Our clinics treat people who can carry their own weight but whose knees are too weak to walk far.
We need a slim, knee-driven walking exoskeleton for them, worn over clothes and supplied with forearm crutches.

1. Volume: 200 a year. It is a premium aid: safety and mass come before cost.
2. Wearers are 1.60 to 1.85 m tall (hip axis to knee axis 370 to 430 mm), 320 to 380 mm wide at the hips and 950 to 1,100 mm round them. A technician sets the size with hand tools.
3. Each knee gives 25 N m continuously, 56 N m at peak and 200°/s. It lifts a lower leg and foot of 6 kg.
4. The knee moves from straight to 110°, for sitting. It must never be driven backwards past straight, even if the control fails.
5. The thigh swings freely 25° back, 100° forward, 5° inward and 15° outward. The ends of these swings withstand 26 N m from a falling leg.
6. At the knee, nothing stands out more than 100 mm from the outer side of the calf.
7. Mass, crutches included: 12 kg at most.
8. It runs for two hours at a mean draw of 60 W, on a 25.2 V battery.
9. If power fails, the knees hold. A helper can then free them by hand, without tools. A helper walking behind can stop the machine at once. It must not drive while charging.
10. Wearers keep their own shoes. The machine must know when each foot is loaded, and take commands without a hand leaving a crutch.
11. It is used in clinics and on pavements, with grit and occasional splashes.
12. The maker is a small firm for assistive equipment. It has machining, sheet metal, printing and sewing, and can buy castings, mouldings, extrusions, electronics and standard drive components.

# The design

**What loads the machine**

The wearer's legs and crutches carry the body, so the machine only has to move the knee and hang from the waist.

- Lifting: 6 kg, taken 0.25 m below the knee, needs 6 × 9.81 × 0.25 = 15 N m with the shin level. The rated 25 N m covers it.
- Cuffs: with the shin cuff's middle 175 mm below the knee, 56 N m presses with 56 / 0.175 = 320 N.
- Hip: 26 N m at the end of either swing.

**Choices that set the layout**

| Question | Taken | Alternative | Why it loses |
|---|---|---|---|
| Where the struts end | 330 mm below the knee | Hinged foot plate | It adds two joints and swinging mass for a load the wearer already carries, and gets in the way of the shoe |
| Knee drive | Flat motor on the knee axis | Screw actuator along the thigh | Over 120° its lever halves at the ends; on a 50 mm crank, 56 N m then needs 2.2 kN |
| Reduction | Strain wave, 50 to 1 | 100 to 1, or a 10 to 1 planetary | The first gives 1,690 / 100 × 6 = 101°/s; the second 0.75 × 10 = 7.5 N m |
| Brake | Inside the rotor | Behind the motor | It adds about 15 mm to the 85 reached below, which uses up all of the 100 mm allowed |
| Hip | Two plain hinges at right angles | Ball joint | The thigh could twist, leaving only the cuffs to keep the knee axis square |

**Fitting a drive into the width of a knee**

The strain wave cup sits inside a 60 × 90 × 13 crossed roller bearing. The 70 × 10 motor follows, with a 36 mm brake in its rotor's 37 mm cup. From the shank's inner face to the cap's crown is 73 mm. Seat, shell and liner add 12, so the crown stands 85 mm from the calf.

- Motor: 0.75 × 50 × 0.7 = 26 N m at the knee, continuously. A peak of 56 N m needs 1.6 of its 2.1 N m.
- Speed: 1,690 rpm at rated torque on 25.2 V gives 203°/s.
- Reducer: rated for 25 N m and 56 N m peak.
- Bearing: the cuff's 320 N acts about 79 mm inward of it, a tilt of 25 N m. One crossed roller takes this without a second bearing and its spacing: 320 + 2 × 25,000 / 74 = 1.0 kN, of about 24 kN static for an RB 6013.
- Brake: 1.2 × 50 = 60 N m, above the drive's peak. It is spring-applied, so a power failure shuts it. A quarter turn of the knob in the cap frees it.

**A knee that cannot go past straight**

A 7075 lug on the thigh runs between two blocks on the shank. Hard stops lie at 0 and 125°. A polyurethane buffer is met 4° before each, and a Hall switch cuts the motor's half bridges about 2° before, without the controller. Moving a block by one or two holes limits the knee by a further 10 or 20°. A full-speed overrun brings about 4 J into a buffer, an estimate still to be tested.

**Hanging the legs from the waist**

A 6 mm plate behind the belt carries two bent arms, and each arm carries an upright. Rows of holes set the clear width from 307 to 407 mm, less 8 mm of padding, and the hip height in five positions, 10 mm apart.

The hip turns on a stainless sleeve in a 16 × 18 × 15 composite bush. At 26 N m the sums are:

- Bush: 6 × 26,000 / (16 × 15²) = 43 MPa of 250.
- Upright, bent sideways through a screw hole: 26,000 / (24.5 × 5² / 6) = 255 MPa, about half of 7075's yield.
- Thigh slider, through a screw hole: 26,000 / (10.9 × 12² / 6) = 99 MPa.

The slider moves in the thigh strut to give 360 to 440 mm from hip to knee, in steps of 10. A captive pin keeps the leg on while the screws are out. The strut's top 40 mm is a separate nose, left off at the four shortest settings so that the hip link can come down.

**Materials and processes at 200 a year**

Casting or moulding tools would serve few pieces, and two of the large milled pieces come in two hands. The drive's bores need machining anyway.

| Pieces | Material | Process, and what it asks |
|---|---|---|
| Thigh housing, cover, nose; shank strut | 6061-T6 | Milled; pockets open to one face, with round corners |
| Slider, hip link, uprights, stop lug and blocks | 7075-T6 | Milled; small sections under high load |
| Motor base, motor housing, knee cap, hip cap | 6061-T6 | Turned, drive pieces then milled; seats share one axis |
| Output hub | 7075-T6 | Turned, drilled |
| Rotor shaft, spline clamp | 42CrMo4 | Turned, milled or drilled |
| Hip axle | Stainless 303 | Turned |
| Pelvic band, arms, cuff shells | 7075-T6 | Laser-cut; arms and shells rolled to wide bends |
| Cuff seats, shank lid, cap plate | 5052-H32 | Laser-cut flat |
| Hip washers | Acetal | Laser-cut |
| Case and lid | ABS V0 | Printed; screws go into heat-set inserts |
| Belt, straps, wraps; liners, pad | Fabric; felt | Cut flat, edged or sewn |
| Boards | FR4 | Etched and assembled |

Motors, reducers, bearings, brakes, encoders, battery, connectors, insoles and crutches are bought.

**Power, signals and the cables across the joints**

The 25.2 V, 5 Ah pack and main board sit in a case at the back. One eight-core harness a leg hangs behind the hip, with 400 mm free for its swing. A pressure insole lies in the wearer's shoe, and its lead loops behind the knee. Its moulded boots lie in open notches, so it comes out whole. Radio buttons in the crutch grips give the commands.

The stop button has two contacts: one opens both drive relays, the other shuts both brakes and disables the half bridges. The charging plug opens a contact that feeds both channels. Braking energy that the pack cannot take goes to a resistor on the pelvic band: 30.8² / 11 = 86 W at most.

**Meshing the splines in sight**

1. The shank, hub and bearing go onto the thigh housing.
2. The open motor base is lowered on, so that both splines can be seen to mesh, then dialled true and tightened.
3. The motor goes in with its wave generator, while the rotor is turned by hand. The cap and brake follow.
4. Board, cables, hip, cover and cuffs are fitted. Both legs are screwed to the waist and plugged in.

For service, each cuff comes off with four screws under its peel-off liner. The case's lid is cut free of its silicone, and gets a new bead.

**Check against the brief**

The changes asked for in this table are still to be drawn into the model below, and hold up its release.

| Need | Verdict |
|---|---|
| Size range | Met: 360 to 440 mm at the thigh, 299 to 399 between the hip pads, 283 to 383 between the sides of the waist pad, about 890 to 1,160 round the belt |
| 25 N m, 6 kg | To be tested: 26 N m by calculation, but the motor's cooling under the closed cap is unproven. The winding's temperature at a steady 25 N m must be worked out, then measured |
| 56 N m peak | To be tested: a driver of 15 A would give 55 N m. This one gives up to 17 A, and so 17 × 0.75 / 7.2 × 50 × 0.7 = 62 N m, a tenth on top in case the reducer passes on less than 70%. On the bench, each knee's current is limited to what gives 56 N m. The winding asked for in the next row draws more, and the driver must then be raised with it |
| 200°/s | Missed on a low pack: 203°/s at 25.2 V, less below it. The motor needs a winding with more speed per volt, worked out at the pack's cut-off voltage; it draws more current |
| Straight to 110° | Missed at the straight end: the buffer is met at 4°. The other end is free to 121°. Question for the buyer: will 4° short of straight do? A buffer stroke short enough to matter would overload the reducer, which in an overrun already sees about 90 of the 98 N m that it bears for a moment |
| Never past straight | Hard stop at 0°; overrun to be tested. The faster winding, most of all on a full pack, would bring more than the 4 J above and overload the reducer. A limiter apart from the controller must keep the motor from driving the knee much beyond 200°/s, and buffer and reducer must be worked out again at the speed that it allows |
| Hip swings | Met back, in and out: 30°, 10° and 20°. Forward to be tested, and missed at short thigh settings: the stop is at 120°, but the wrap presses on the belt from about 100°, and sooner at those settings. Its upper front edge must be cut lower, by an amount to be tried at 370 mm, and the tops of the wrap's window and of the shell must come down with it; the cuff loses some area |
| 26 N m at the hip | To be tested: the sums above hold, but the link's 3 mm socket walls need a load test |
| 100 mm at the knee | Met: 85 mm |
| 12 kg | To be weighed: budget 9.2 kg, while adding up the pieces gives nearer 10.5 |
| Two hours | To be tested on a new pack, missed on an aged one: 126 / 60 = 2.1 h when new, with little left for ageing: a loss of 5% uses it up. The pack needs more capacity, worked out for the end of its life, and the case must have room for it |
| Hold, release, stop, charging | Provided; to be tested. The wearer cannot easily reach the stop button, so a second one must go on the front of the belt, with both its contacts in series with the first's. The way of its cable, round a belt that opens and lengthens and into the case, has to be worked out |
| Own shoes, foot load, commands | Provided by insoles and crutch buttons; to be tested |
| Splashes and grit | Missed at the release knob, to be tested elsewhere. The knob turns in an open gap of 0.1 mm, and needs a seal that leaves it easy to turn. Its shape has to be worked out, as the cap has only 1.2 mm of metal above the release switch's groove and 1 mm beside the brake screws' heads. The case would let water in at its lid, its sound holes and the resistor's window in its floor. Silicone closes the lid's joint and the gap round the resistor, and a membrane lies behind the holes. A gasket would lift the lid off the pack's pads, and four corner screws would press it unevenly. The power switch, stop button, lamp, charging socket and leg sockets in the case's walls, and the insole couplings above the shoes, are not yet specified as splash-proof; they must be, and the charging socket needs a cap |
| Cost | Not costed |

The hip has no angle sensor. Step timing rests on insoles, knee angles and inertial sensors, and has to be proved on wearers.

design.py (build123d, millimetres) builds the pieces and their assembly, and ends with product, the parts list, where each made piece names the folder of its shop programs. Its other words: bodies: what moves as one, the first standing still; joins: how the copies of a body hold; joints: a tree, each at 0 in the pose drawn; stops: copies that meet at the end of a range; couples: gears, screws, belts and cables; cables: drawn only; order: each copy with the way it comes from, and how far; show: about six seconds of the product at work; stands: false if it is held, hung or bolted down; mounted: what a wall, door or bench holds; bends: pressed aside as the other moves; yearly: how many are made in a year; spec: the ratings, loads, sizes and flows of such a product; drives: what moves each axis; tools: tool points with their payload; balances: it walks, flies, swims or balances; unit: two parts of one bought reducer or screw. Part 1 of 4:

FILE: design.py
"""Slim walking exoskeleton: two driven knees, free hips, soft cuffs, pressure insoles and a pair of forearm crutches."""

import functools
import math

from build123d import *


# The pieces of a leg are drawn about the joint's axis: z points away from the wearer, y up the leg, and x to the back on the left leg.
# A corner of an outline is (x, y, radius); a corner of a turned profile is (diameter, z) or (diameter, z, chamfer).
RIGHT, LEFT = SIDES = (-1, 1)


def polar(r, angle):
    return (r * math.cos(math.radians(angle)), r * math.sin(math.radians(angle)))


def circle_of(r, count, first=0):
    return [polar(r, first + k * 360 / count) for k in range(count)]


def both_sides(*points):
    return [(s * x, y) for x, y in points for s in SIDES]


# ---- Axes
HIP_X, HIP_Z = 188, 875  # middle of a hip link
SPLAY_DROP = 35  # hip axis to splay pin
THIGH = 365  # splay pin to knee axis, at the middle setting
SHANK = 330  # knee axis to the strut's end
HIP_RANGE, SPLAY_RANGE, KNEE_RANGE = (-30, 120), (-10, 20), (0, 125)  # from hard stop to hard stop
PELVIS_TILT = 12
HIP_POSE, SPLAY_POSE, KNEE_POSE = {RIGHT: 42, LEFT: 0}, {RIGHT: 7, LEFT: 0}, {RIGHT: 24, LEFT: 5}
FOOT_POSE = {RIGHT: ((-150, -205, 75), 10, 22), LEFT: ((97, 265, 28), 0, 8)}
CRUTCH_POSE = {RIGHT: ((-333, 38), 6, 3.4, 14), LEFT: ((304, -470), -8, -6, -25)}

# ---- Threads: ISO metric coarse
PITCH = {2: 0.4, 3: 0.5, 4: 0.7, 5: 0.8}
TAP_DRILL = {2: 1.6, 3: 2.5, 4: 3.3, 5: 4.2}
CLEARANCE = {2: 2.4, 3: 3.4, 4: 4.5, 5: 5.5}
SUNK_HEAD = 2.24  # ISO 10642: head over thread diameter

# ---- Knee drive, z from the thigh's inner face
RATIO = 50
RACE_BORE, RACE_OD, RACE_Z, RACE_TOP = 60, 90, 2, 15  # crossed roller bearing 60 x 90 x 13
INNER_LAND, OUTER_LAND = 68, 82  # shoulders on its two rings
RACE_SHIM, NIP = 0.25, 0.03  # a laminated shim under each ring is peeled until the ring is nipped by 0.03 to 0.08
RACE_SEAT = RACE_Z - RACE_SHIM
PILOT = 0.01  # least play of each pilot of the reducer, fine-turned to H6/g5; the open base is dialled true on the flexspline, to 0.02, before it is screwed tight
SPLINE_OD, SPLINE_Z, SPLINE_TOP = 70, 19, 26.5  # circular spline of a size 20 cup set
SPLINE_SCREWS = circle_of(31, 12, 15)
FLEX_Z, FLEX_TOP, FLEX_BOSS, FLEX_BORE, FLEX_PITCH_D = -2.3, 2, 32, 16, 50.8  # its flexspline's output boss
FLEX_SCREWS, FLEX_SHIM = circle_of(12, 8), 0.2  # on its friction shim the boss holds 180 N m
WAVE_BORE, WAVE_HUB, WAVE_Z, WAVE_TOP = 9, 20.9, 14, 26.2  # its wave generator, with the hub inside the cup
KEY_W, KEY_L, KEY_DEPTH, KEY_Z = 3, 10, 1.8, (WAVE_Z + WAVE_TOP) / 2  # DIN 6885 A 3 x 3 x 10
CLIP_T, CLIP_GROOVE, CLIP_SLOT = 1, 8.6, 1.1  # DIN 471 9 x 1
B6801, B686 = (12, 21, 5, 14.9), (6, 13, 5, 8.2)  # ball bearings: bore, outside, width, inner ring's outside
UPPER_BEARING_Z = WAVE_TOP + 0.5
SPRING_OD, SPRING_BORE, SPRING_T, SPRING_FREE, SPRING_GAP = 12.6, 10.6, 0.15, 1.2, 0.8  # the 686's outer ring floats on a wave washer, which it squeezes by 0.4
STATOR_OD, STATOR_Z, STATOR_TOP, STATOR_BORE = 70, 39, 49, 51  # frameless motor 70 x 10
WINDING_OD, WINDING_H = 66, 5
HALL_R, HALL_W, HALL_T, HALL_ANGLES = 28.9, 6, 1.2, (110, 290)  # its Hall board, on the upper end winding
ROTOR_OD, ROTOR_BORE, ROTOR_Z, ROTOR_TOP = 49.8, 40, 37, 51
BRAKE_OD, BRAKE_Z, BRAKE_SQUARE = 36, 36.5, 8  # 1.2 N m: 60 N m at the knee, about 80 with the reducer's friction, and so under the reducer's 98
BRAKE_SCREWS, RELEASE_D = circle_of(14.5, 3, 90), 20  # a quarter turn of its release frees the knee without power
MONITOR_SIZE, MONITOR_ANGLE = (3.6, 4, 1.6), 25  # a switch on the release's rim is shut only while that is turned home; open, it keeps the half bridges off
CUP_BORE, CUP_Z, CUP_FLOOR, CUP_RIM, CUP_TOP = 37, 34, 36, 44, 52.5  # the rotor shaft's cup
STUB_TOP = 42.5
CLAMP_Z, CLAMP_TOP = -6.3, 4.5
HUB_Z, HUB_TOP, HUB_BORE, HUB_RELIEF = -10, 16.5, 52.5, 1
HUB_SCREWS, HUB_DOWEL = circle_of(22, 8, 22.5), (0, -22)
DOWEL_D, DOWEL_L, DOWEL_HOLE, HUB_DOWEL_IN, HUB_DOWEL_HOLE = 3, 8, 4.5, 5.2, 3.1  # ISO 2338 3 x 8
BASE_OD, BASE_WAIST, BASE_TOP = 88, 75, 31.5  # the base carries the circular spline, and the mesh shows through its bore
FLANGE_D, FLANGE_R, BASE_FLANGE, CAP_FLANGE = 105, 49.5, 19.5, 21.5
FLANGE_SCREWS, CAP_SCREWS, FLANGE_DOWELS = circle_of(FLANGE_R, 8, 22.5), circle_of(FLANGE_R, 4, 45), both_sides(polar(FLANGE_R, -10))
MOTOR_OD, MOTOR_Z, MOTOR_FLOOR, MOTOR_TOP, MOTOR_RECESS_Z = 74, 27, 33, 47.5, 29  # the motor's housing
EAR_W, EAR_R, EAR_TOP, EAR_ANGLES, EAR_THREAD = 9, 40.7, 34, (45, 135, 230, 310), 6.5  # uneven, so that it goes on one way only
MOTOR_SCREWS = [polar(EAR_R, angle) for angle in EAR_ANGLES]
LEAD_XS, LEAD_Z = (-4.5, 0, 4.5), 51.3  # the phase leads leave the upper end winding, above the housing
BOND = 0.02  # play of a seat that takes retaining compound

# ---- Knee cap
CAP_D, CAP_SHOULDER, CAP_CROWN, CAP_TOP, CAP_ROUND = 92, 49, 66, 59, 6
CAP_BORE, CAP_CEILING, CAP_CEILING_D, CAP_HAUNCH = 89, 55, 70, 47.5
CAP_PLATE_D, CAP_PLATE_T = 56, 1
CAP_NOTCH_W, CAP_NOTCH_TOP, HEAD_NOTCH = 24, 26, 6.4  # way out for the leads, and room for the base's screw heads
CAP_RELIEF, CAP_RELIEF_Z, CAP_GROOVE_W, CAP_GROOVE_L = (66, 50), 56.8, 6, 21  # room for the Hall board, and a groove for the release's switch, in which its leads and the brake's are glued

# ---- Thigh strut
BOSS_R, STRUT_T, SEAM_Z = 56, 27, 17
STRUT_HALF, STRUT_TAPER, STRUT_BLEND = 24, 7.5, 200  # seen from the side
STRUT_TOP = THIGH - 8
FACET, FACET_ANGLE, EDGE_BREAK = 3, 30, 1
NOSE_Y, NOSE_OUTER, NOSE_INNER = 334, 7.5, 3  # the strut thins towards its top
NOSE_L, NOSE_PLAY = 40, 0.1  # its top is a nose that is screwed on the slider, and is left off for the four shortest settings
HOUSING_END = STRUT_TOP - NOSE_L
WALL, FLOOR, CEILING_Z, POCKET_R = 2.8, 2.5, 24, 3.5
ROOM_FOOT, ROOM_TOP, CHANNEL_Y, CHANNEL_Z = 36, 192, 196, 5
SIDE_POCKETS = ((208, 262), (274, 297))  # beside the slider
BOSS_D, BOSS_INSET = 9, 5.2  # bosses of the cover screws
COVER_BORE_D, COVER_BORE_Z, COVER_THREAD = 6.2, 6.5, 6.4
FLANGE_THREAD, DRIVER_THREAD = 9, 5.3
SEAT_THREAD = 7.1  # the cuff's holes are blind, with a floor of 1.7 under the thermal pad; a screw that is 2 too long still ends short of it
COVER_DOWELS = both_sides((15, 201))
TONGUE_HALF, TONGUE_R = 15, 46.5  # room for the joint's sensors
TRACK_R = 49.5  # the sensors lie on this circle, inside the seal
READER_SIZE, READER_SCREWS = (10, 6), both_sides((3.5, 58.5))
READER_PAD, READER_PAD_Z, READER_THREAD = (13, 8), 6, 4.1
GROMMET_AT, GROMMET_Z, GROMMET_W, TRUNK_D = 174, 11, 12, 6.5  # the leg cable's notch, along the rear wall
CLIP_AT, CLIP_REACH, CLIP_THREAD = (301.5, 5.5), 8, 7  # its clip, on the rear wall
BOOT_W, BOOT_TIGHT, BOOT_LIP, BOOT_TAIL = 7, 0.6, (14, 4), 5  # three boots are moulded on the insole lead, and lie in open notches under cover and lid
OUTLET_AT, OUTLET_Z = 91, SEAM_Z - BOOT_W / 2
DRIVER_SIZE, DRIVER_Y, DRIVER_Z, BOARD_T, BOARD_R = (56, 84), 120, 11, 1.6, 2
DRIVER_HOLES = both_sides((24, -13), (24, 37))  # from the board's middle
SINK_SIZE, SINK_Y, SINK_PAD, SINK_GAP = (34, 20), 129, 1, 0.8  # under the half bridges; the board squeezes the pad by a fifth

# ---- Thigh slider and hip
SLIDER_W, SLIDER_T, SLIDER_PLAY = 16, 12, 0.05
CHANNEL_W, CHANNEL_FLOOR = SLIDER_W + 0.1, CHANNEL_Z - 0.2  # the screws draw the slider against the cover
SLIDER_Z = CHANNEL_Z + SLIDER_T / 2
STEP = 10  # of all the length settings
SLIDER_TRAVEL = NOSE_L  # each way: 360 to 440 from hip axis to knee axis, for wearers of 1.55 to 1.9 m
SLIDER_SCREW_YS, NOSE_SCREW_Y = (308, 288), 328
SLIDER_HOLES = list(range(SLIDER_SCREW_YS[1] - SLIDER_TRAVEL, SLIDER_SCREW_YS[0] + SLIDER_TRAVEL + 1, STEP))
SLIDER_END, SLIDER_LEAD = CHANNEL_Y + SLIDER_TRAVEL, 1.5  # its end is chamfered, to clear the channel's round corners
SLIDER_PIN_Y = SLIDER_END + 5  # a pin in a slot keeps the leg on the slider while its screws are out
SLIDER_PIN_Z = CHANNEL_Z + DOWEL_HOLE - DOWEL_L
PIN_D, BUSH_OD, BUSH_L = 5, 7, 5
LINK_R, LINK_T, LINK_FACET = 24, 18, 6
FORK_W, FORK_GAP, FORK_ROOT, FORK_CORNER, CHEEK_R = 30, 16.2, 10, 2.2, 6
TAIL_START, TAIL_END, TAIL_TIP = 5.5, 17.5, 6  # the slider's tapered tail beyond the pin
SOCKET_W, SOCKET_END, SOCKET_R = 15.6, 19, 2  # the tail swings in a socket as high as the slider is thick, whose walls end the splay
PIN_SCREW, PIN_SCREW_L = ((FORK_W + FORK_GAP) / 4, -SPLAY_DROP), 3
HIP_BUSH = (16, 18, 15)  # wrapped composite bush: bore, outside, length; 26 N m on the splay's stop press it with 43 MPa of its 250
LUG_W, LUG_H, LUG_R, LUG_ANGLE, LUG_PLAY = 4, 5, 17.5, 30, 0.2  # the upright's lug runs in a groove of the link, and ends the hip's swing
HIP_CAP_D, HIP_CAP_SPIGOT = 30, 2
STUB_D, STUB_THREAD = 14, 9  # the upright's stub, which the steel axle sleeves
HIP_GAP, THRUST_T, HIP_PAD_T = 0.6, 0.5, 4  # a thrust washer lies in a gap on each side of the link
UPRIGHT_T, UPRIGHT_W, UPRIGHT_TOP, UPRIGHT_R = 5, 30, 131, 23
UPRIGHT_HOLES = [UPRIGHT_TOP - 10.5 - k * STEP for k in range(8)]  # they bring the hip's axis to the wearer's, wherever the belt sits
PRESS = 0.04

# ---- Shank strut
SHANK_IN, SHANK_FACE, ARM_FACE, FLARE_FACE, FLARE_Y = -14, -0.5, -1.5, 4, -260
SHANK_FACET = 3
ARM_HALF, ARM_TAPER, ARM_BLEND, ARM_END_R = 17, 24, 100, 8  # seen from the side
SEAL_D, SEAL_W, SEAL_T, SEAL_DEPTH = 108.4, 1.8, 2.8, 1.5  # a foam ring with a PTFE face, squeezed by 29%, which drags about 0.2 N m
SCALE_W, SCALE_T, SCALE_OVER = 4, 1.5, 8  # arc scale of the joint encoder; it runs on past both stops
HOLLOW, HOLLOW_FLOOR = (90, 71), -10.5  # a ring that lightens the boss, and guides the stop blocks' tails
LID_RIM, LID_T, LID_YS, LID_R, LID_SCREW_YS = 5, 2.5, (-58, -325), 5, (-72, -294)
WAY_W, WAY_X, WAY_BEND = 5, 7.5, 10  # channel of the insole cable
INLET_AT = 56  # along the rear flank: the cable comes in where the strut is wide, and only runs lengthwise through its neck
WAY_FLOOR = SHANK_IN + LID_T + BOOT_W
WAY_Z = WAY_FLOOR - BOOT_W / 2
FLUTE_YS = (-140, -305)
CUFF_HOLES, CUFF_THREAD, LID_THREAD = [-140 - k * STEP for k in range(15)], 7.1, 6.5

# ---- Knee stops: a lug on the thigh runs in a track of the shank, between two blocks that each carry a buffer and a limit magnet
STOP_ANGLE, STOP_RS, STOP_H = 270, (36, 52), 10  # the lug
STOP_HALF = 22  # from its middle to the middle of a buffer that it just touches
STOP_PIN_D, STOP_PIN_L, STOP_PINS = 4, 20, both_sides(polar(48.5, STOP_ANGLE + 8))
STOP_SCREW, STOP_THREAD = polar(48, STOP_ANGLE), 7
STOP_TRACK_R, STOP_TRACK_OVER, STOP_TRACK_CORNER = 52.3, 5, 4.2  # the track runs on so many degrees behind each block's head
BLOCK_T, BLOCK_PLAY, BLOCK_HEAD, BLOCK_TAIL, BLOCK_CORNER = 9.5, 0.2, 17, 63, 1.6  # head and tail end so many degrees behind the buffer's middle
BLOCK_STEP = 10  # with the shank off its hub, each block is moved in by one hole or two: the knee then stops at 10 or 20 degrees, and at 115 or 105
BLOCK_HOLES = [polar(sum(HOLLOW) / 4, BLOCK_HEAD + k * BLOCK_STEP) for k in range(5)]
# A buffer is met 4 degrees before the hard stop. Squeezed by 21%, at 26 MPa, it bears 108 N m and has taken 4 J or more.
# Rotor and wearer's shank at full speed, with the rated torque left on, bring 3.9 J; the reducer then sees about 90 of its 98 N m.
BUFFER_W, BUFFER_L, BUFFER_H, BUFFER_R, BUFFER_PLAY, BUFFER_STROKE = 11, 14, 9, 41.7, 0.7, 4
MAGNET_D, MAGNET_T, MAGNET_ANGLE = 3, 2, 12  # its south pole faces the thigh
LIMIT_PAST = 2  # a limit switch lies so many degrees beyond its magnet's travel: it trips about 2 before the hard stop, wherever that is set, and lets go while the buffer still pushes
LIMIT_SIZE, LIMIT_GROOVE_W, LIMIT_GROOVE_Z, LIMIT_OUTLET = (3, 7, 2.5), 3.4, 2.8, 79  # each is glued in a groove of the thigh's inner face, with its lead, which comes up at that angle

# ---- Cuffs; their patterns are drawn flat, with u ahead from the strut and v up the leg
SEAT_L, SEAT_T, THIGH_SEAT_W, SHIN_SEAT_W = 92, 5, 36, 26
THIGH_SEAT_HOLES, SHIN_SEAT_HOLES = both_sides((12, -35), (12, 35)), [(0, v) for v in (-35, -15, 15, 35)]  # from a seat's middle
THIGH_SEAT_Y, SHIN_SEAT_Y = 166, -175
WRAP_T, WRAP_SEAM, BINDING_T, BINDING_IN, BINDING_OUT = 3, 1.5, 1, 5, 1.5
SHELL_T = 3  # 7075; at 56 N m the thigh's shell bears about 210 MPa, and the shin's 120
LINER_T, VENT_D, VENT_PITCH, VENT_START = 4, 3, 14, 24
STRAP_W, STRAP_T, STRAP_INNER, STRAP_OUTER, STRAP_R = 75, 1.5, 24, 28, 6
TAB_PAD_L, HOOK_W = 20, 69  # a pad is sewn into each front strap's fold, which shuts it for good
# Wraps and rear straps are pile-faced. A rear strap is sewn on at its far end only: pulled tight, it draws the wrap's end in under the loop.
# Each follows so many bends of its cuff. In girth, a thigh strap takes in 55 and a shin strap 30 before its end reaches the strut, and more if it is led over that.
# With 33 of its hook still gripping, the lower thigh strap lets out 35, the upper 110, and each shin strap 75 or more.
REAR_STRAPS, STRAP_END, HOOK_LEAD = {"lower thigh": 1, "upper thigh": 2, "lower shin": 2, "upper shin": 2}, 7, 6
LOOP_WIRE, LOOP_SPAN, TAB_GAP, TAB_R = 3, 12, 9, 7
# A cuff's form: each flat's direction round the leg (0 outward, 90 ahead) and its distance from the leg's middle at the two heights.
THIGH_FORM = dict(heights=(20, 350), radius=44, closure=4, flats=[(0, 67, 87), (45, 74, 93), (88, 72, 92), (130, 70, 90), (172, 63, 83), (225, 69, 89), (272, 72, 92), (315, 74, 93)])
SHIN_FORM = dict(heights=(-325, -40), radius=27, closure=4, flats=[(0, 43, 59), (42, 48, 63), (82, 46, 62), (120, 45, 61), (162, 39, 55), (218, 44, 60), (278, 46, 62), (318, 48, 63)])
THIGH_LOOPS, THIGH_NOTCH = (103, 198), (22, 6)  # heights of the two loops; depth and radius of the notch between them
THIGH_TOP = [(150, 250, 250), (20, 311, 90), (-110, 292, 150)]  # the wrap's edges, from the front round to the back
THIGH_FOOT = [(110, 62, 250), (-28, 63, 50), (-108, 146, 30), (-165, 132, 40)]
THIGH_WINDOW = [(-20, 101, 8), (132, 103, 66), (124, 236, 76), (-20, 264, 8)]
THIGH_SHELL = [(32, 84, 20), (92, 170, 90), (68, 274, 30)]  # its front half
SHIN_LOOPS, SHIN_NOTCH = (-252, -122), (32, 22)
SHIN_TOP = [(70, -68, 150), (-18, -66, 30), (-72, -120, 25), (-118, -122, 30)]
SHIN_FOOT = [(55, -254, 80), (-55, -254, 80)]
SHIN_SHELL = [(40, -244, 20), (46, -128, 30), (22, -88, 15)]  # its front half

# ---- Waist, about the middle of the hip axis
BELT_T, BELT_TOP = 3, 143
BELT_Z = BELT_TOP - STRAP_W / 2
BAND_T, BAND_H, BAND_HALF, BAND_R = 6, 44, 108, 6  # the band is a back plate and two arms
ARM_T, ARM_START, ARM_NOSE = 5, 30, 23
BAND_HOLES = both_sides(*[(x, y) for x in range(20, 100, STEP) for y in (-12, 12)])  # each arm goes 20 in and 30 out: 307 to 407 between the uprights
ARM_SCREWS = [(x, z) for x in (40, 60) for z in (-12, 12)]
SIDE_SCREW_ZS, SIDE_SETTINGS = (UPRIGHT_HOLES[0], UPRIGHT_HOLES[3]), (-STEP, 0, STEP)  # an upright also goes ahead and back
BELT_X = HIP_X - LINK_T / 2 - HIP_GAP - UPRIGHT_T - ARM_T - BELT_T / 2  # of the belt's middle layer
BACK_Y, BACK_HALF, SIDE_AHEAD = 112, 80, 25
FRONT_R, FRONT_TURN, FRONT_FLAT = 100, 72, 35
BELT_TURN, BELT_SEWN = 60, 24  # the belt ends short of its loops, so that the straps can take it in
# A belt strap is cut from pile-faced fabric, with the pile inside its fold. Let out, it hooks on its own short end: with 33 of each hook still gripping, the belt gains 170 in girth
BELT_STRAP_TURN, BELT_STRAP_R, FRONT_RETURN, BELT_HOOK_T = 62, 14, 36, 1.5
JOG_ANGLE, JOG_R = 15, 10
STITCH_BOX, STITCH_W, STITCH_T, STITCH_IN = (64, 61), 0.8, 0.4, 4
KEEPER_W, KEEPER_ANGLES = 20, (25, 65)  # the band hangs in loops sewn to the belt, so that no screw comes through to the wearer
PAD_T, PAD_H, PAD_TURN, PAD_R = 4, 69, 36, 8
CASE_SCREWS, CASE_BOSS_Z = both_sides((100, -13), (100, 13)), 4

# ---- Case at the back of the belt: z points to the back
CASE_W, CASE_H, CASE_D, CASE_R, CASE_WALL, CASE_FLOOR, CASE_LID_T = 242, 85, 56, 12, 2.5, 3, 3
CASE_BLOCK, LIP_T, LIP_H, LIP_PLAY = 14, 1.6, 8, 0.3
CASE_LID_SCREWS = both_sides((112, -33.5), (112, 33.5))
PACK_SIZE, PACK_Z = (150, 75, 23), 28
PACK_PAD, PACK_PAD_X = (15, 40, 6), 66  # the lid squeezes two foam pads by 1, which outlasts the print's and the pack's tolerances
MAIN_SIZE, MAIN_Z, MAIN_HOLES = (124, 76), 9, both_sides((45, -32), (45, 32))
PACK_BLOCK = (14, 9)
MAIN_NOTCH = (14, 11)  # in the board's upper edge, for the braking resistor's leads
# The braking resistor is screwed on the pelvic band, which is its heat sink, through a window in the floor. A thermal fuse lies on it, under the same screw.
RESISTOR_SIZE, RESISTOR_PLAY, RESISTOR_POSTS, RESISTOR_LEAD_Z = (28, 32, 1), 3, both_sides((10.5, 12.5)), 4
FUSE_SIZE, FUSE_Y, FUSE_LUG_T = (7, 10, 4.2), 9, 0.8
INSERT_D, INSERT_L = 4, 5
STOP_BUTTON_AT, POWER_SWITCH_AT, LAMP_AT, CHARGE_AT, OUTLET_SOCKET_AT = (93, 32), (-93, 32), (93, 10.5), (-10, 40), (-15, 18)
BUZZER_AT, SOUND_D, SOUND_Z = (12, -30), 2.5, 16  # its holes face the ground
MEMBRANE_SIZE = (30, 9, 0.3)  # behind these holes, on the wall's inner face
TRUNK_PLUG_L, TRUNK_SOCKET_L = 48, 16
# Where a leg cable hangs behind its hip, and the way that it runs there; the 400 that are free serve the hip's whole range at the longest thigh
TRUNK_LOOP, TRUNK_CREST = {RIGHT: [(150, -25, -0.6, -1)], LEFT: [(122, -120, -1, 0), (80, -82, -0.2, 1)]}, (52, -53, -1, 0)

# ---- Insole, from the heel
INSOLE = [(-28, 0, 26), (30, 0, 28), (38, 110, 200), (50, 190, 70), (12, 266, 34), (-44, 262, 30), (-48, 185, 120), (-26, 110, 100)]
INSOLE_T, FOIL_T = 5, 0.5
FOIL_W, FOIL_Y, FOIL_OUT, FOIL_RISE, TERMINAL = 14, 120, 48, 48, (18, 14, 7)  # the foil's tail climbs the shoe's outer side
LEAD_D, COUPLING_D, COUPLING_L, RELIEF_L = 3, 9, 18, 20
COUPLING_POSE = {RIGHT: (24, 0), LEFT: (42, 25)}
# Where a lead bows back beside its shoe, and the way that it runs there; the 130 that are free serve the ankle's whole range on the tallest wearer
LEAD_BOW = {RIGHT: [(-106, 62, 24, 1, -0.5, 0), (-80, 100, 47, -0.3, 1, 0.3)], LEFT: [(-93, 71, 39, 1, 0.8, 0.1)]}

# ---- Crutch, from its tip; -y is ahead
CRUTCH_GRIP_Z, CRUTCH_BEND, CRUTCH_ARM = 860, 17, 230
CRUTCH_TUBE, CRUTCH_LEG, CRUTCH_TIP = 22, 19, (40, 58)
CRUTCH_COLLAR_Z, CRUTCH_CLIP_ZS, CRUTCH_SLEEVE_Z = 335, (510, 615), 782
CRUTCH_HOLE_D, CRUTCH_HOLE_ZS = 6, (*range(360, 500, 25), *range(540, 600, 25), *range(640, 770, 25))
GRIP_D, GRIP_L, GRIP_END, GRIP_RISE, BUTTON_D = 32, 128, 42, 3, 22
ARM_CUFF_D, ARM_CUFF_H, ARM_CUFF_GAP = 108, 34, 28

# ---- Connectors on the boards: width, depth and height of the socket, and how far its plug stands out
# No plug fits the socket of another use.
CONNECTORS = {"Leg": ("Micro-Fit 3.0, 8 poles, 8.5 A a pole", (27.6, 9.9, 4.4, 7)), "Switch": ("Micro-Fit 3.0, 2 poles, 8.5 A", (9.7, 9.9, 4.4, 7)),
              "Motor": ("MR30, 3 poles, 15 A, 30 A peak", (12.4, 9, 5.2, 8)), "Power": ("XT60, 2 poles, 30 A", (15.5, 13, 8.2, 10)),
              "Cap": ("JST GH, 11 poles, 1 A", (17, 4.1, 4.2, 2)), "Sensor": ("JST GH, 8 poles, 1 A", (13.2, 4.1, 4.2, 2)), "Insole": ("JST GH, 6 poles, 1 A", (10.7, 4.1, 4.2, 2)),
              "Lamp": ("JST GH, 3 poles, 1 A", (7, 4.1, 4.2, 2)), "Panel": ("JST XH, 4 poles, 3 A", (12.4, 7, 6.1, 2.5)), "Charger": ("JST XH, 3 poles, 3 A", (9.9, 7, 6.1, 2.5)),
              "Dump": ("JST XH, 2 poles, 3 A", (7.4, 7, 6.1, 2.5))}
# Holes of their pegs and heavy pins: diameter, how far behind the mouth, and the places across it
LEG_HOLES, SWITCH_HOLES, MR30_HOLES, XT60_HOLES = (3, 4.6, (-8.35, 8.35)), (3, 4.6, (0,)), (1.9, 13.1, (-3.5, 0, 3.5)), (2.7, 16.35, (-3.6, 3.6))
# Where each mouth lies on its board, and the way that it faces (0 is +x)
LEG_PORT, MOTOR_PORT, CAP_PORT, JOINT_PORT = (0, 40, 90), (0, -42, 270), (17.6, -41, 270), (-16.5, -41, 270)
INSOLE_PORTS = {s: (s * 27, -25, 90 - 90 * s) for s in SIDES}  # one for each leg
TRUNK_PORTS = {s: (-s * 61, -15.4, 90 + 90 * s) for s in SIDES}
PACK_PORT, SWITCH_PORT, CHARGE_PORT, STOP_PORT, LAMP_PORT = (-62, 7.8, 180), (-61, 22.5, 180), (62, 4.6, 0), (62, 16.9, 0), (61, 27.9, 0)
DUMP_PORT = (-12, MAIN_SIZE[1] / 2 - MAIN_NOTCH[1], 90)


# ======== Ways of building
UP = (Align.CENTER, Align.CENTER, Align.MIN)


def level(z):
    return Plane.XY.offset(z)


def rounded(corners):
    """A closed outline with a radius at each corner."""
    with BuildSketch() as sketch:
        with BuildLine():
            FilletPolyline(*[c[:2] for c in corners], radius=[c[2] for c in corners], close=True)
        make_face()
    return sketch.sketch


def arc_slot(r, start, end, width):
    with BuildSketch() as sketch:
        with BuildLine(mode=Mode.PRIVATE) as middle:
            CenterArc((0, 0), r, start, end - start)
        SlotArc(middle.wire(), width)
    return sketch.sketch


def sector(inner, outer, start, end):
    """A part of a ring, between two radii and two angles."""
    with BuildSketch() as sketch:
        with BuildLine():
            for r in (inner, outer):
                CenterArc((0, 0), r, start, end - start)
            for angle in (start, end):
                Line(polar(inner, angle), polar(outer, angle))
        make_face()
    return sketch.sketch


def chamfered(profile):
    """A turned profile's corners as (radius, z), with its chamfers cut."""
    points, corners = [], [Vector(p[0] / 2, p[1]) for p in profile]
    for k, (p, c) in enumerate(zip(profile, corners)):
        near = (corners[k - 1], corners[(k + 1) % len(corners)])
        points += [c + (n - c).normalized() * p[2] for n in near] if len(p) > 2 else [c]
    return [(p.X, p.Y) for p in points]


def turn(profile):
    """Revolves a profile into the piece that is being built."""
    with BuildSketch(Plane.XZ) as section:
        Polygon(*chamfered(profile), align=None)
    revolve(section.sketch, Axis.Z)


def raise_up(sketch, z0, z1, mode=Mode.ADD):
    extrude(Pos(0, 0, z0) * sketch, amount=z1 - z0, dir=(0, 0, 1), mode=mode)


def pocket(sketch, z0, z1):
    raise_up(sketch, z0, z1, Mode.SUBTRACT)


def posts(points, d, z0, z1, mode=Mode.ADD):
    with Locations(*[(x, y, min(z0, z1)) for x, y in points]):
        Cylinder(d / 2, abs(z1 - z0), align=UP, mode=mode)


def drill(points, d, z0, z1):
    posts(points, d, z0, z1, Mode.SUBTRACT)


def sink(points, d, z, way, through):
    """A 90 degree countersink or lead-in, d across on the face at z; way is +1 if the metal lies above that face."""
    with Locations(*[Location((x, y, z), (90 - 90 * way, 0, 0)) for x, y in points]):
        Cone(d / 2, through / 2, (d - through) / 2, align=UP, mode=Mode.SUBTRACT)


def sunk_holes(points, size, z, to):
    """Clearance holes for ISO 10642 screws, from the face at z."""
    drill(points, CLEARANCE[size], z, to)
    sink(points, SUNK_HEAD * size, z, math.copysign(1, to - z), CLEARANCE[size])


def tap(points, size, z, depth):
    """Blind tapped holes from the face at z; the drill goes two pitches deeper."""
    drill(points, size, z, z + depth)
    drill(points, TAP_DRILL[size], z, z + depth + math.copysign(2 * PITCH[size], depth))


def cross_hole(place, d, depth):
    with Locations(place):
        Cylinder(d / 2, depth, align=UP, mode=Mode.SUBTRACT)


def slope(y0, z0, y1, z1, way):
    """Cuts away what lies above (way +1) or below a plane that slopes along y."""
    y2, z2 = y1 + (y1 - y0) / 10, z1 + (z1 - z0) / 10
    with BuildSketch(Plane.YZ) as wedge:
        Polygon((y0, z0), (y2, z2), (y2, z0 + way * 10), (y0, z0 + way * 10), align=None)
    extrude(wedge.sketch, amount=BOSS_R, both=True, mode=Mode.SUBTRACT)


def cut_off(y, way):
    """Cuts away what lies up the leg from y (way +1), or down it."""
    with Locations((0, y + way * THIGH, 0)):
        Box(4 * BOSS_R, 2 * THIGH, 4 * STRUT_T, mode=Mode.SUBTRACT)


def other_hand(part):
    with BuildPart() as mirrored:
        add(part.mirror(Plane.YZ))
    return mirrored.part


def walk(start, heading, steps):
    """The stations of a strip's middle line, as (point, heading); a step is a length, or (angle to the left, radius)."""
    stations = [(Vector(start), heading)]
    for step in steps:
        point, heading = stations[-1]
        if isinstance(step, tuple):
            angle, radius = step
            chord = 2 * radius * math.sin(math.radians(abs(angle) / 2))
            stations.append((point + Vector(polar(chord, heading + angle / 2)), heading + angle))
        else:
            stations.append((point + Vector(polar(step, heading)), heading))
    return stations


def strip(start, heading, steps, thickness, width, corners=(0, 0)):
    """A bent strip that stands along z, with the corners of its two ends rounded."""
    stations = walk(start, heading, steps)
    faces = [[p + Vector(polar(s * thickness / 2, h + 90)) for p, h in stations] for s in SIDES]
    with BuildPart() as band:
        with BuildSketch():
            with BuildLine():
                for face in faces:
                    for k, step in enumerate(steps):
                        if isinstance(step, tuple):
                            TangentArc(face[k], face[k + 1], tangent=polar(1, stations[k][1]))
                        else:
                            Line(face[k], face[k + 1])
                for k in (0, -1):
                    Line(faces[0][k], faces[1][k])
            make_face()
        extrude(amount=width / 2, both=True)
        for (end, _), radius in zip((stations[0], stations[-1]), corners):
            if radius:
                fillet([band.edges().sort_by_distance(end + Vector(0, 0, s * width / 2))[0] for s in SIDES], radius)
    return band.part


def backward(start, heading, steps):
    """The same run from its other end."""
    end, heading = walk(start, heading, steps)[-1]
    return (end.X, end.Y), heading + 180, [(-step[0], step[1]) if isinstance(step, tuple) else step for step in steps[::-1]]


def edging(start, heading, steps, thickness, width, border, corners):
    """A frame along the edges of a bent strip."""
    inside = tuple(Vector(start) + Vector(polar(border, heading)))[:2], heading, [steps[0] - border, *steps[1:-1], steps[-1] - border]
    with BuildPart() as frame:
        add(strip(start, heading, steps, thickness, width, corners))
        add(strip(*inside, 2 * thickness, width - 2 * border, [max(r - border, 0) for r in corners]), mode=Mode.SUBTRACT)
    return frame.part


class Cuff:
    """The tapered form that a cuff's layers are bent round: flats with bends of one radius between them.
    On a pattern, u runs ahead from the strut and v up the leg; w is measured outward from the wrap's inner face."""

    def __init__(self, inner_face, heights, radius, closure, flats):
        self.radius, self.rims = radius, []
        for k, y in enumerate(heights, 1):
            middle, rim = Vector(0, y, inner_face - flats[0][k]), []
            for a, b in zip(flats, flats[1:] + flats[:1]):
                (ca, sa), (cb, sb), ha, hb = polar(1, a[0]), polar(1, b[0]), a[k] - radius, b[k] - radius
                rim.append(middle + Vector(ha * cb - hb * ca, 0, ha * sb - hb * sa) / (sb * ca - sa * cb))
            self.rims.append(rim)
        edges = [(low, (high - low).normalized()) for low, high in zip(*self.rims)]
        normals = [(edges[k][0] - edges[k - 1][0]).cross(edges[k][1]).normalized() * -1 for k in range(len(flats))]
        self.chains = {}
        for way, order in ((1, range(closure)), (-1, range(-1, closure - len(flats) - 1, -1))):
            origin, u, v, n = Vector(0, 0, inner_face), Vector(-1, 0, 0), Vector(0, 1, 0), Vector(0, 0, 1)
            chain = self.chains[way] = []
            for k in order:
                at, axis = edges[k]
                line, along = Vector((at - origin).dot(u), (at - origin).dot(v)), Vector(axis.dot(u), axis.dot(v))
                onward, angle = Vector(along.Y, -along.X) * way, n.get_angle(normals[k + (way > 0)])
                chain.append(((origin, u, v, n), (line, along, onward, math.radians(angle), at, axis)))
                u, v, n = (d.rotate(Axis((0, 0, 0), axis), -way * angle) for d in (u, v, n))
                past = line + onward * radius * math.radians(angle)
                origin = at + n * radius - u * past.X - v * past.Y
            chain.append(((origin, u, v, n), None))

    def point(self, flat, w):
        """Where a point of the pattern lies on the leg."""
        for (origin, u, v, n), bend in self.chains[1 if flat.X >= 0 else -1]:
            if not bend or (past := (flat - bend[0]).dot(bend[2])) <= 0:
                return origin + u * flat.X + v * flat.Y + n * w
            line, along, onward, angle, at, axis = bend
            if (turned := past / self.radius) < angle:
                out = n * math.cos(turned) + (u * onward.X + v * onward.Y) * math.sin(turned)
                return at + axis * (flat - line).dot(along) + out * (self.radius + w)

    def closure(self, height):
        """A place on the flat where the wrap's ends meet, at that height of the leg: x across it to the back, z along it, y inward."""
        (back, front), normal = [self.chains[way][-2][1][4:] for way in SIDES], self.chains[1][-1][0][3]
        a, b = (at + axis * ((height - at.Y - normal.Y * self.radius) / axis.Y) for at, axis in (back, front))
        across = (a - b).normalized()
        return Plane((a + b) / 2 + normal * self.radius, across, normal.cross(across))

    def on_closure(self, way, height, across):
        """The pattern's point that lies at that height, so far short of the closure's middle."""
        origin, u, v, _ = self.chains[way][-1][0]
        point = self.closure(height).from_local_coords((-way * across, 0, 0)) - origin
        return (point.dot(u), point.dot(v))

    def behind(self, height, bends):
        """The way from the closure's middle round the back, at that height: the length of each flat, and the angle of the bend after it."""
        point, found = Vector(self.on_closure(-1, height, 0)), []
        for _, (line, _, onward, angle, *_) in self.chains[-1][-2::-1][:bends]:
            past = (point - line).dot(onward)
            found.append((past - self.radius * angle, math.degrees(angle)))
            point -= onward * past
        return found

    def pattern(self, top, foot, loops, notch):
        """A wrap: each end has a tab for each loop, and a notch between them."""
        half, ends = STRAP_W / 2 - BINDING_OUT, {}
        for way in SIDES:
            low, high = ([(*self.on_closure(way, y + s * half, TAB_GAP), TAB_R) for s in SIDES] for y in loops)
            ends[way] = [*low, (*self.on_closure(way, sum(loops) / 2, TAB_GAP + notch[0]), notch[1]), *high]
        return rounded([*ends[1], *top, *ends[-1][::-1], *foot[::-1]])

    def layer(self, pattern, w0, w1, holes=()):
        """The pattern bent round the form between w0 and w1, with its edges square to the sheet; holes are (u, v, diameter)."""
        low, high = self.rims
        core = Solid(Shell([Face(Wire.make_polygon(p)) for p in (low, high, *((low[k - 1], low[k], high[k], high[k - 1]) for k in range(len(low))))]))
        outer, inner = (core.offset_3d([], self.radius + w, kind=Kind.ARC) for w in (w1, w0))
        sheet, face = outer - inner, pattern.face()
        rim = face.outer_wire().edges().sort_by(SortBy.LENGTH)[-1]
        inside = next(p for s in SIDES if face.is_inside(p := rim @ 0.5 + (rim % 0.5).cross(Vector(0, 0, s))))
        for wire in face.wires():
            walls = []
            for edge in wire.edges():
                count = max(round(edge.length / 10), 5)
                lines = [Edge.make_spline([self.point(edge @ (k / count), w) for k in range(count + 1)], parameters=list(range(count + 1))) for w in (w0 - 1, w1 + 1)]
                walls.append(Face.make_surface_from_curves(*lines))
            sheet = next(s for s in sheet.split(Shell(walls), Keep.ALL) if s.is_inside(self.point(inside, (w0 + w1) / 2)))
        with BuildPart() as piece:
            add(sheet)
            for d in {hole[2] for hole in holes}:
                ends = [[self.point(Vector(u, v), w) for w in (w0 - 1, w1 + 1)] for u, v, size in holes if size == d]
                with Locations(*[Plane(a, z_dir=b - a) for a, b in ends]):
                    Cylinder(d / 2, w1 - w0 + 2, align=UP, mode=Mode.SUBTRACT)
        return piece.part


THIGH_CUFF = Cuff(-SEAT_T, **THIGH_FORM)
SHIN_CUFF = Cuff(SHANK_IN - SEAT_T, **SHIN_FORM)


# ======== Thigh strut
def on_wall(along, inset=0):
    """A point on the thigh strut's tapered rear wall, so far from where it leaves the knee's boss."""
    return tuple(Vector(polar(BOSS_R - inset, STRUT_TAPER)) + Vector(polar(along, STRUT_TAPER + 90)))[:2]


def into_wall(along, z):
    """A place on that wall, with z pointing into the strut."""
    return Location(Plane((*on_wall(along), z), (0, 0, 1), polar(-1, STRUT_TAPER)))


COVER_SCREWS = both_sides(on_wall(62, BOSS_INSET), on_wall(128, BOSS_INSET), (STRUT_HALF - BOSS_INSET, 268), (STRUT_HALF - BOSS_INSET, 308))
DRIVER_SCREWS = [(x, DRIVER_Y + y) for x, y in DRIVER_HOLES]
THIGH_SEAT_SCREWS = [(x, THIGH_SEAT_Y + y) for x, y in THIGH_SEAT_HOLES]
SHIN_SEAT_SCREWS = [(x, SHIN_SEAT_Y + y) for x, y in SHIN_SEAT_HOLES]
CLIP_PLACE = Location(Plane((STRUT_HALF, *CLIP_AT), (0, 0, 1), (-1, 0, 0)))


def strut_outline(inset=0):
    half, r = STRUT_HALF - inset, BOSS_R - inset
    knee, crown = polar(r, STRUT_TAPER), STRUT_TOP - STRUT_HALF
    waist = knee[1] + (knee[0] - half) / math.tan(math.radians(STRUT_TAPER))
    with BuildSketch() as outline:
        with BuildLine():
            for s in SIDES:
                FilletPolyline((s * knee[0], knee[1]), (s * half, waist), (s * half, crown), radius=STRUT_BLEND + inset)
            ThreePointArc((-knee[0], knee[1]), (0, -r), knee)
            ThreePointArc((-half, crown), (0, crown + half), (half, crown))
        make_face()
    return outline.sketch


def strut_room(housing):
    """The room for board and cables. In the housing it leaves the bearing's wall standing."""
    start = ROOM_FOOT if housing else -BOSS_R
    with BuildSketch() as room:
        add(strut_outline(WALL))
        with Locations((0, start)):
            Rectangle(2 * BOSS_R, ROOM_TOP - start, align=(Align.CENTER, Align.MIN), mode=Mode.INTERSECT)
        with Locations(*COVER_SCREWS[:4]):
            Circle(BOSS_D / 2, mode=Mode.SUBTRACT)
        if housing:
            Circle(FLANGE_D / 2 + 0.5, mode=Mode.SUBTRACT)
        fillet([v for v in room.vertices() if v.Y > ROOM_FOOT - 1], POCKET_R)
        if housing:
            with BuildSketch() as tongue:
                Rectangle(2 * TONGUE_HALF, TONGUE_R + 20, align=(Align.CENTER, Align.MIN))
                Circle(TONGUE_R, mode=Mode.SUBTRACT)
                fillet(tongue.vertices(), POCKET_R)
    return room.sketch


def wall_notch(along, width):
    """It opens to the seam, so that a cable is laid in with its plugs on."""
    with BuildSketch() as notch:
        with Locations(Location(on_wall(along, WALL / 2), STRUT_TAPER)):
            RectangleRounded(WALL + 12, width, 3.2)
    return notch.sketch


def slider_slot():
    with BuildSketch() as slot:
        with Locations((0, SLIDER_PIN_Y)):
            SlotCenterToCenter(2 * SLIDER_TRAVEL, DOWEL_D + 0.6, rotation=90)
    return slot.sketch


def side_pockets(housing):
    """Pockets that lighten the strut beside the slider."""
    inner, outer = SLIDER_W / 2 + WALL, STRUT_HALF - WALL
    with BuildSketch() as pockets:
        for k, (y0, y1) in enumerate(SIDE_POCKETS):
            if housing or k:
                with Locations(*both_sides(((inner + outer) / 2, (y0 + y1) / 2))):
                    RectangleRounded(outer - inner, y1 - y0, POCKET_R)
            else:
                with Locations((0, (y0 + y1) / 2)):
                    RectangleRounded(2 * outer, y1 - y0, POCKET_R)
    return pockets.sketch


def slider_channel(start=CHANNEL_Y - 1.5, end=HOUSING_END + 10):
    with BuildSketch() as channel:
        with Locations((0, (start + end) / 2)):
            RectangleRounded(CHANNEL_W, end - start, POCKET_R)
    return channel.sketch


def floor_pads():
    """What stands on the room's floor, as (outline, height): the board's bosses, the heat sink and the reader's pad."""
    with BuildSketch() as bosses:
        with Locations(*DRIVER_SCREWS):
            Circle(3.5)
    with BuildSketch() as sink_pad:
        with Locations((0, SINK_Y)):
            RectangleRounded(*SINK_SIZE, 3)
    with BuildSketch() as reader_pad:
        with Locations((0, READER_SCREWS[0][1])):
            RectangleRounded(*READER_PAD, 2)
    return [(bosses.sketch, DRIVER_Z), (sink_pad.sketch, DRIVER_Z - SINK_GAP), (reader_pad.sketch, READER_PAD_Z)]


def reader_window():
    with BuildSketch() as window:
        with Locations((0, TRACK_R)):
            RectangleRounded(*READER_SIZE, 2)
    return window.sketch


LIMIT_ANGLES = [STOP_ANGLE + s * (STOP_HALF - BUFFER_STROKE + MAGNET_ANGLE - LIMIT_PAST) for s in SIDES]


def limit_grooves():
    with BuildSketch() as grooves:
        add(arc_slot(TRACK_R, LIMIT_ANGLES[1] - 5, 360 + LIMIT_OUTLET, LIMIT_GROOVE_W))
        mirror(about=Plane.YZ)
    return grooves.sketch


@functools.cache
def make_thigh_housing_left():
    with BuildPart() as housing:
        raise_up(strut_outline(), 0, SEAM_Z)
        chamfer(housing.faces().sort_by(Axis.Z)[0].edges(), EDGE_BREAK)
        cut_off(HOUSING_END, 1)
        pocket(strut_room(True), FLOOR, SEAM_Z)
        for outline, top in floor_pads():
            raise_up(outline, FLOOR, top)
        pocket(side_pockets(True), FLOOR, SEAM_Z)
        pocket(slider_channel(), CHANNEL_FLOOR, SEAM_Z)
        pocket(slider_slot(), SLIDER_PIN_Z - 0.3, CHANNEL_FLOOR)
        pocket(wall_notch(GROMMET_AT, GROMMET_W), GROMMET_Z - GROMMET_W / 2, SEAM_Z)
        pocket(wall_notch(OUTLET_AT, BOOT_W), OUTLET_Z - BOOT_W / 2, SEAM_Z)
        drill([(0, 0)], RACE_OD, RACE_SEAT, SEAM_Z)  # H6
        drill([(0, 0)], OUTER_LAND, 0, RACE_SEAT)
        sink([(0, 0)], RACE_OD + 0.6, SEAM_Z, -1, RACE_OD)
        tap(FLANGE_SCREWS + CAP_SCREWS, 3, SEAM_Z, -FLANGE_THREAD)
        drill(FLANGE_DOWELS + COVER_DOWELS, DOWEL_D, SEAM_Z, SEAM_Z - DOWEL_HOLE)
        drill(STOP_PINS, STOP_PIN_D, 0, STOP_PIN_L - STOP_H)
        tap([STOP_SCREW], 3, 0, STOP_THREAD)
        pocket(reader_window(), 0, FLOOR)
        pocket(limit_grooves(), 0, LIMIT_GROOVE_Z)
        tap(READER_SCREWS, 2, READER_PAD_Z, -READER_THREAD)
        tap(DRIVER_SCREWS, 3, DRIVER_Z, -DRIVER_THREAD)
        drill(COVER_SCREWS, CLEARANCE[3], 0, SEAM_Z)
        drill(COVER_SCREWS, COVER_BORE_D, 0, COVER_BORE_Z)
        tap(THIGH_SEAT_SCREWS, 4, 0, SEAT_THREAD)
        cross_hole(CLIP_PLACE, 3, CLIP_THREAD)
        cross_hole(CLIP_PLACE, TAP_DRILL[3], CLIP_THREAD + 2 * PITCH[3])
    return housing.part


def make_thigh_housing_right():
    return other_hand(make_thigh_housing_left())


def outer_facet(strut):
    top = strut.faces().sort_by(Axis.Z)[-1]
    chamfer(top.edges(), FACET, FACET / math.tan(math.radians(FACET_ANGLE)), reference=top)


def make_thigh_cover():
    with BuildPart() as cover:
        raise_up(strut_outline(), SEAM_Z, STRUT_T)
        outer_facet(cover)
        cut_off(HOUSING_END, 1)
        pocket(strut_room(False), SEAM_Z, CEILING_Z)
        pocket(side_pockets(False), SEAM_Z, CEILING_Z)
        drill([(0, 0)], CAP_D + 0.3, CEILING_Z, STRUT_T)
        tap(COVER_SCREWS, 3, SEAM_Z, COVER_THREAD)
        drill(COVER_DOWELS, DOWEL_D + 0.1, SEAM_Z, SEAM_Z + DOWEL_HOLE)
        sunk_holes([(0, y) for y in SLIDER_SCREW_YS], 5, STRUT_T, SEAM_Z)
    return cover.part


def nose_channel():
    """It is open to the inner face, so that the nose is lifted off the slider."""
    return slider_channel(HOUSING_END - 10, STRUT_TOP + 10)


def make_thigh_nose():
    with BuildPart() as nose:
        raise_up(strut_outline(), 0, STRUT_T)
        chamfer(nose.faces().sort_by(Axis.Z)[0].edges(), EDGE_BREAK)
        outer_facet(nose)
        cut_off(HOUSING_END + NOSE_PLAY, -1)
        slope(NOSE_Y, 0, STRUT_TOP, NOSE_INNER, -1)
        slope(NOSE_Y, STRUT_T, STRUT_TOP, STRUT_T - NOSE_OUTER, 1)
        pocket(nose_channel(), 0, SEAM_Z)
        sunk_holes([(0, NOSE_SCREW_Y)], 5, STRUT_T, SEAM_Z)
    return nose.part


def slider_outline():
    """Seen along the splay pin, as (y, z). At each end of the splay, one flank of the tail lies flat on a wall of the link's socket."""
    half, (outer, inner) = SLIDER_T / 2, (math.radians(abs(v)) for v in SPLAY_RANGE)
    flank = lambda a, s: [(THIGH + half * math.tan(a / 2), SLIDER_Z + s * half), (THIGH + TAIL_END, SLIDER_Z + s * (half - TAIL_END * math.sin(a)) / math.cos(a))]
    return [(SLIDER_END, CHANNEL_Z), *flank(inner, -1), *flank(outer, 1)[::-1], (SLIDER_END, SEAM_Z)]


def slider_plan():
    flank = SLIDER_W / 2 - SLIDER_PLAY
    half = [(flank - SLIDER_LEAD, SLIDER_END), (flank, SLIDER_END + SLIDER_LEAD), (flank, THIGH + TAIL_START), (TAIL_TIP / 2, THIGH + TAIL_END)]
    with BuildSketch() as plan:
        Polygon(*half, *[(-x, y) for x, y in half[::-1]], align=None)
    return plan.sketch

def make_thigh_slider():
    with BuildPart() as slider:
        with BuildSketch(Plane.YZ):
            Polygon(*slider_outline(), align=None)
            with Locations((THIGH, SLIDER_Z)):
                Circle(BUSH_OD / 2, mode=Mode.SUBTRACT)  # H7
        extrude(amount=SLIDER_W, both=True)
        raise_up(slider_plan(), 0, STRUT_T, Mode.INTERSECT)
        drill([(0, y) for y in SLIDER_HOLES], 5, CHANNEL_Z, SEAM_Z)
        drill([(0, SLIDER_PIN_Y)], DOWEL_D, CHANNEL_Z, CHANNEL_Z + DOWEL_HOLE)
    return slider.part


# ======== Shank strut
def shank_outline():
    knee = polar(BOSS_R, -ARM_TAPER)
    waist = knee[1] - (knee[0] - ARM_HALF) / math.tan(math.radians(ARM_TAPER))
    with BuildSketch() as outline:
        with BuildLine():
            FilletPolyline(knee, (ARM_HALF, waist), (ARM_HALF, -SHANK), (-ARM_HALF, -SHANK), (-ARM_HALF, waist), (-knee[0], knee[1]), radius=[ARM_BLEND, ARM_END_R, ARM_END_R, ARM_BLEND])
            ThreePointArc((-knee[0], knee[1]), (0, BOSS_R), knee)
        make_face()
    return outline.sketch


def knee_limits(over):
    return KNEE_RANGE[0] - over, KNEE_RANGE[1] + over


BLOCK_ANGLES = [STOP_ANGLE - flexion + way * STOP_HALF for flexion, way in zip(knee_limits(-BUFFER_STROKE), (1, -1))]  # of each buffer's middle: extension, flexion
BLOCK_Z = HOLLOW_FLOOR + BLOCK_T / 2
BLOCK_SCREWS = [polar(sum(HOLLOW) / 4, angle + way * (BLOCK_HEAD + k * BLOCK_STEP)) for angle, way in zip(BLOCK_ANGLES, (1, -1)) for k in (0, 2)]


def stop_track():
    """The hollow ring, widened where the lug and the blocks' heads run."""
    behind = BLOCK_HEAD + STOP_TRACK_OVER
    with BuildSketch() as track:
        add(sector(HOLLOW[1] / 2, STOP_TRACK_R, BLOCK_ANGLES[1] - behind, BLOCK_ANGLES[0] + behind))
        fillet([v for v in track.vertices() if math.hypot(v.X, v.Y) > TRACK_R], STOP_TRACK_CORNER)
        add(ring_outline(*HOLLOW))
    return track.sketch


def seal_groove():
    return ring_outline(SEAL_D + SEAL_W + 0.2, SEAL_D - SEAL_W - 0.2)


def scale_outline(play=0):
    return arc_slot(TRACK_R, *[90 - flexion for flexion in knee_limits(SCALE_OVER)[::-1]], SCALE_W + 2 * play)


def on_flank(along, inset=0):
    """A point on the shank strut's tapered rear flank, so far from where it leaves the knee's boss."""
    return tuple(Vector(polar(BOSS_R - inset, -ARM_TAPER)) + Vector(polar(along, -ARM_TAPER - 90)))[:2]


def lid_outline(play=0):
    """It follows the strut's edge, and so widens over the inlet's boot."""
    inset, taper, top, foot = LID_RIM - play, math.tan(math.radians(ARM_TAPER)), LID_YS[0] + play, LID_YS[1] - play
    (x, y), side = on_flank(0, inset), ARM_HALF - inset
    half = [(side, foot, LID_R + play), (side, y - (x - side) / taper, ARM_BLEND + inset), (x - (y - top) * taper, top, LID_R + play)]
    return rounded([*half, *[(-u, v, r) for u, v, r in half[::-1]]])


INLET_RUN = (on_flank(INLET_AT)[0] - WAY_X) / math.cos(math.radians(ARM_TAPER))
WAY = [on_flank(INLET_AT, WALL + BOOT_LIP[1]), on_flank(INLET_AT, INLET_RUN), (WAY_X, -SHANK + 31), (0, -SHANK + 17), (0, -SHANK + 6)]


def cable_way():
    with BuildSketch() as way:
        with BuildLine(mode=Mode.PRIVATE) as middle:
            FilletPolyline(*WAY, radius=WAY_BEND)
        for edge in middle.edges():
            SlotArc(edge, WAY_W)
    return way.sketch


def shank_flute():
    """A second channel under the lid, which only lightens the strut"""
    with BuildSketch() as flute:
        with Locations((-WAY_X, sum(FLUTE_YS) / 2)):
            SlotCenterToCenter(FLUTE_YS[0] - FLUTE_YS[1], WAY_W, rotation=90)
    return flute.sketch


SHANK_INLET = Location(Plane((*on_flank(INLET_AT), WAY_Z), (0, 0, 1), polar(-1, -ARM_TAPER)))
SHANK_OUTLET = Location(Plane((0, -SHANK, WAY_Z), (0, 0, 1), (0, 1, 0)))


def boot_seats():
    """A notch through the wall for each boot's neck, and a pocket behind it for its lip"""
    with BuildSketch() as seats:
        with Locations(Location(on_flank(INLET_AT), 90 - ARM_TAPER), (0, -SHANK)):
            Rectangle(BOOT_W, 2 * WALL + BOOT_LIP[1])
            with Locations((0, WALL)):
                RectangleRounded(BOOT_LIP[0] + 0.4, BOOT_LIP[1] + 0.4, 2.1, align=(Align.CENTER, Align.MIN))
    return seats.sketch


@functools.cache
def make_shank_strut_left():
    lid_floor = SHANK_IN + LID_T
    with BuildPart() as shank:
        raise_up(shank_outline(), SHANK_IN, FLARE_FACE)
        chamfer(shank.faces().sort_by(Axis.Z)[0].edges(), SHANK_FACET)
        with BuildSketch(Plane.YZ):
            Polygon((2 * BOSS_R, ARM_FACE), (2 * BOSS_R, FLARE_FACE), (-SHANK, FLARE_FACE), (FLARE_Y, ARM_FACE), align=None)
        extrude(amount=2 * BOSS_R, both=True, mode=Mode.SUBTRACT)
        posts([(0, 0)], 2 * BOSS_R, ARM_FACE, SHANK_FACE)
        posts([(0, 0)], INNER_LAND, SHANK_FACE, RACE_SEAT)  # clamps the bearing's inner ring
        drill([(0, 0)], RACE_BORE, HUB_Z, RACE_SEAT)  # H6
        sink([(0, 0)], RACE_BORE + 1, RACE_SEAT, -1, RACE_BORE)
        sunk_holes(HUB_SCREWS, 4, SHANK_IN, HUB_Z)
        drill([HUB_DOWEL], DOWEL_D + 0.1, HUB_Z, HUB_Z - HUB_DOWEL_HOLE)
        pocket(stop_track(), HOLLOW_FLOOR, SHANK_FACE)
        sunk_holes(BLOCK_SCREWS, 4, SHANK_IN, HOLLOW_FLOOR)
        pocket(seal_groove(), SHANK_FACE - SEAL_DEPTH, SHANK_FACE)
        pocket(scale_outline(0.1), SHANK_FACE - SCALE_T, SHANK_FACE)
        pocket(lid_outline(0.25), SHANK_IN, lid_floor)
        pocket(cable_way(), lid_floor, WAY_FLOOR)
        pocket(shank_flute(), lid_floor, WAY_FLOOR)
        tap([(0, y) for y in CUFF_HOLES], 4, lid_floor, CUFF_THREAD)
        tap([(0, y) for y in LID_SCREW_YS], 3, lid_floor, LID_THREAD)
        pocket(boot_seats(), SHANK_IN, WAY_FLOOR)
    return shank.part


def make_shank_strut_right():
    return other_hand(make_shank_strut_left())


def make_shank_lid():
    with BuildPart() as lid:
        raise_up(lid_outline(), SHANK_IN, SHANK_IN + LID_T)
        drill([(0, y) for y in CUFF_HOLES], CLEARANCE[4], SHANK_IN, SHANK_IN + LID_T)
        sunk_holes([(0, y) for y in LID_SCREW_YS], 3, SHANK_IN, SHANK_IN + LID_T)
    return lid.part


# ======== Knee stops
def stop_lug_outline():
    """Each end lies flat on the buffer that it meets."""
    with BuildSketch() as outline:
        add(sector(*STOP_RS, STOP_ANGLE - STOP_HALF, STOP_ANGLE + STOP_HALF))
        with PolarLocations(BUFFER_R, 2, STOP_ANGLE - STOP_HALF, 2 * STOP_HALF, endpoint=True):
            Rectangle(3 * BUFFER_W, BUFFER_L, mode=Mode.SUBTRACT)
    return outline.sketch


def make_stop_lug():
    with BuildPart() as lug:
        raise_up(stop_lug_outline(), -STOP_H, 0)
        drill(STOP_PINS, STOP_PIN_D, -STOP_H, 0)  # H7
        sunk_holes([STOP_SCREW], 3, -STOP_H, 0)
    return lug.part


BAY_CORNER, HEAD_CORNER = (BUFFER_R + BUFFER_W / 2 + BUFFER_PLAY, BUFFER_L / 2), polar(HOLLOW[0] / 2 - BLOCK_PLAY, BLOCK_HEAD)


def stop_block_outline():
    """The buffer's middle lies on x. Beside it a cheek stands out, whose end is the hard stop."""
    inner = HOLLOW[1] / 2 + BLOCK_PLAY
    with BuildSketch() as outline:
        add(sector(inner, STOP_TRACK_R - BLOCK_PLAY, -STOP_HALF, BLOCK_HEAD))
        add(sector(inner, HOLLOW[0] / 2 - BLOCK_PLAY, 0, BLOCK_TAIL))
        fillet(outline.vertices().sort_by_distance((*HEAD_CORNER, 0))[0], BLOCK_CORNER)
        with Locations(Rot(0, 0, BUFFER_STROKE) * Pos(0, -BUFFER_L / 2)):
            Rectangle(BOSS_R, BOSS_R, align=(Align.MIN, Align.MAX), mode=Mode.SUBTRACT)
        with Locations(BAY_CORNER):
            RectangleRounded(2 * BUFFER_W, 2 * BUFFER_L, BLOCK_CORNER, align=(Align.MAX, Align.MAX), mode=Mode.SUBTRACT)
    return outline.sketch


def make_stop_block():
    """Turned over, it serves the other end of the swing; so each face has a seat for the magnet."""
    with BuildPart() as piece:
        raise_up(stop_block_outline(), -BLOCK_T / 2, BLOCK_T / 2)
        drill(BLOCK_HOLES, 4, -BLOCK_T / 2, BLOCK_T / 2)
        for s in SIDES:
            drill([polar(TRACK_R, MAGNET_ANGLE)], MAGNET_D + 0.1, s * BLOCK_T / 2, s * (BLOCK_T / 2 - MAGNET_T))
    return piece.part


# ======== Knee drive
HUB_FLOOR = FLEX_Z - FLEX_SHIM
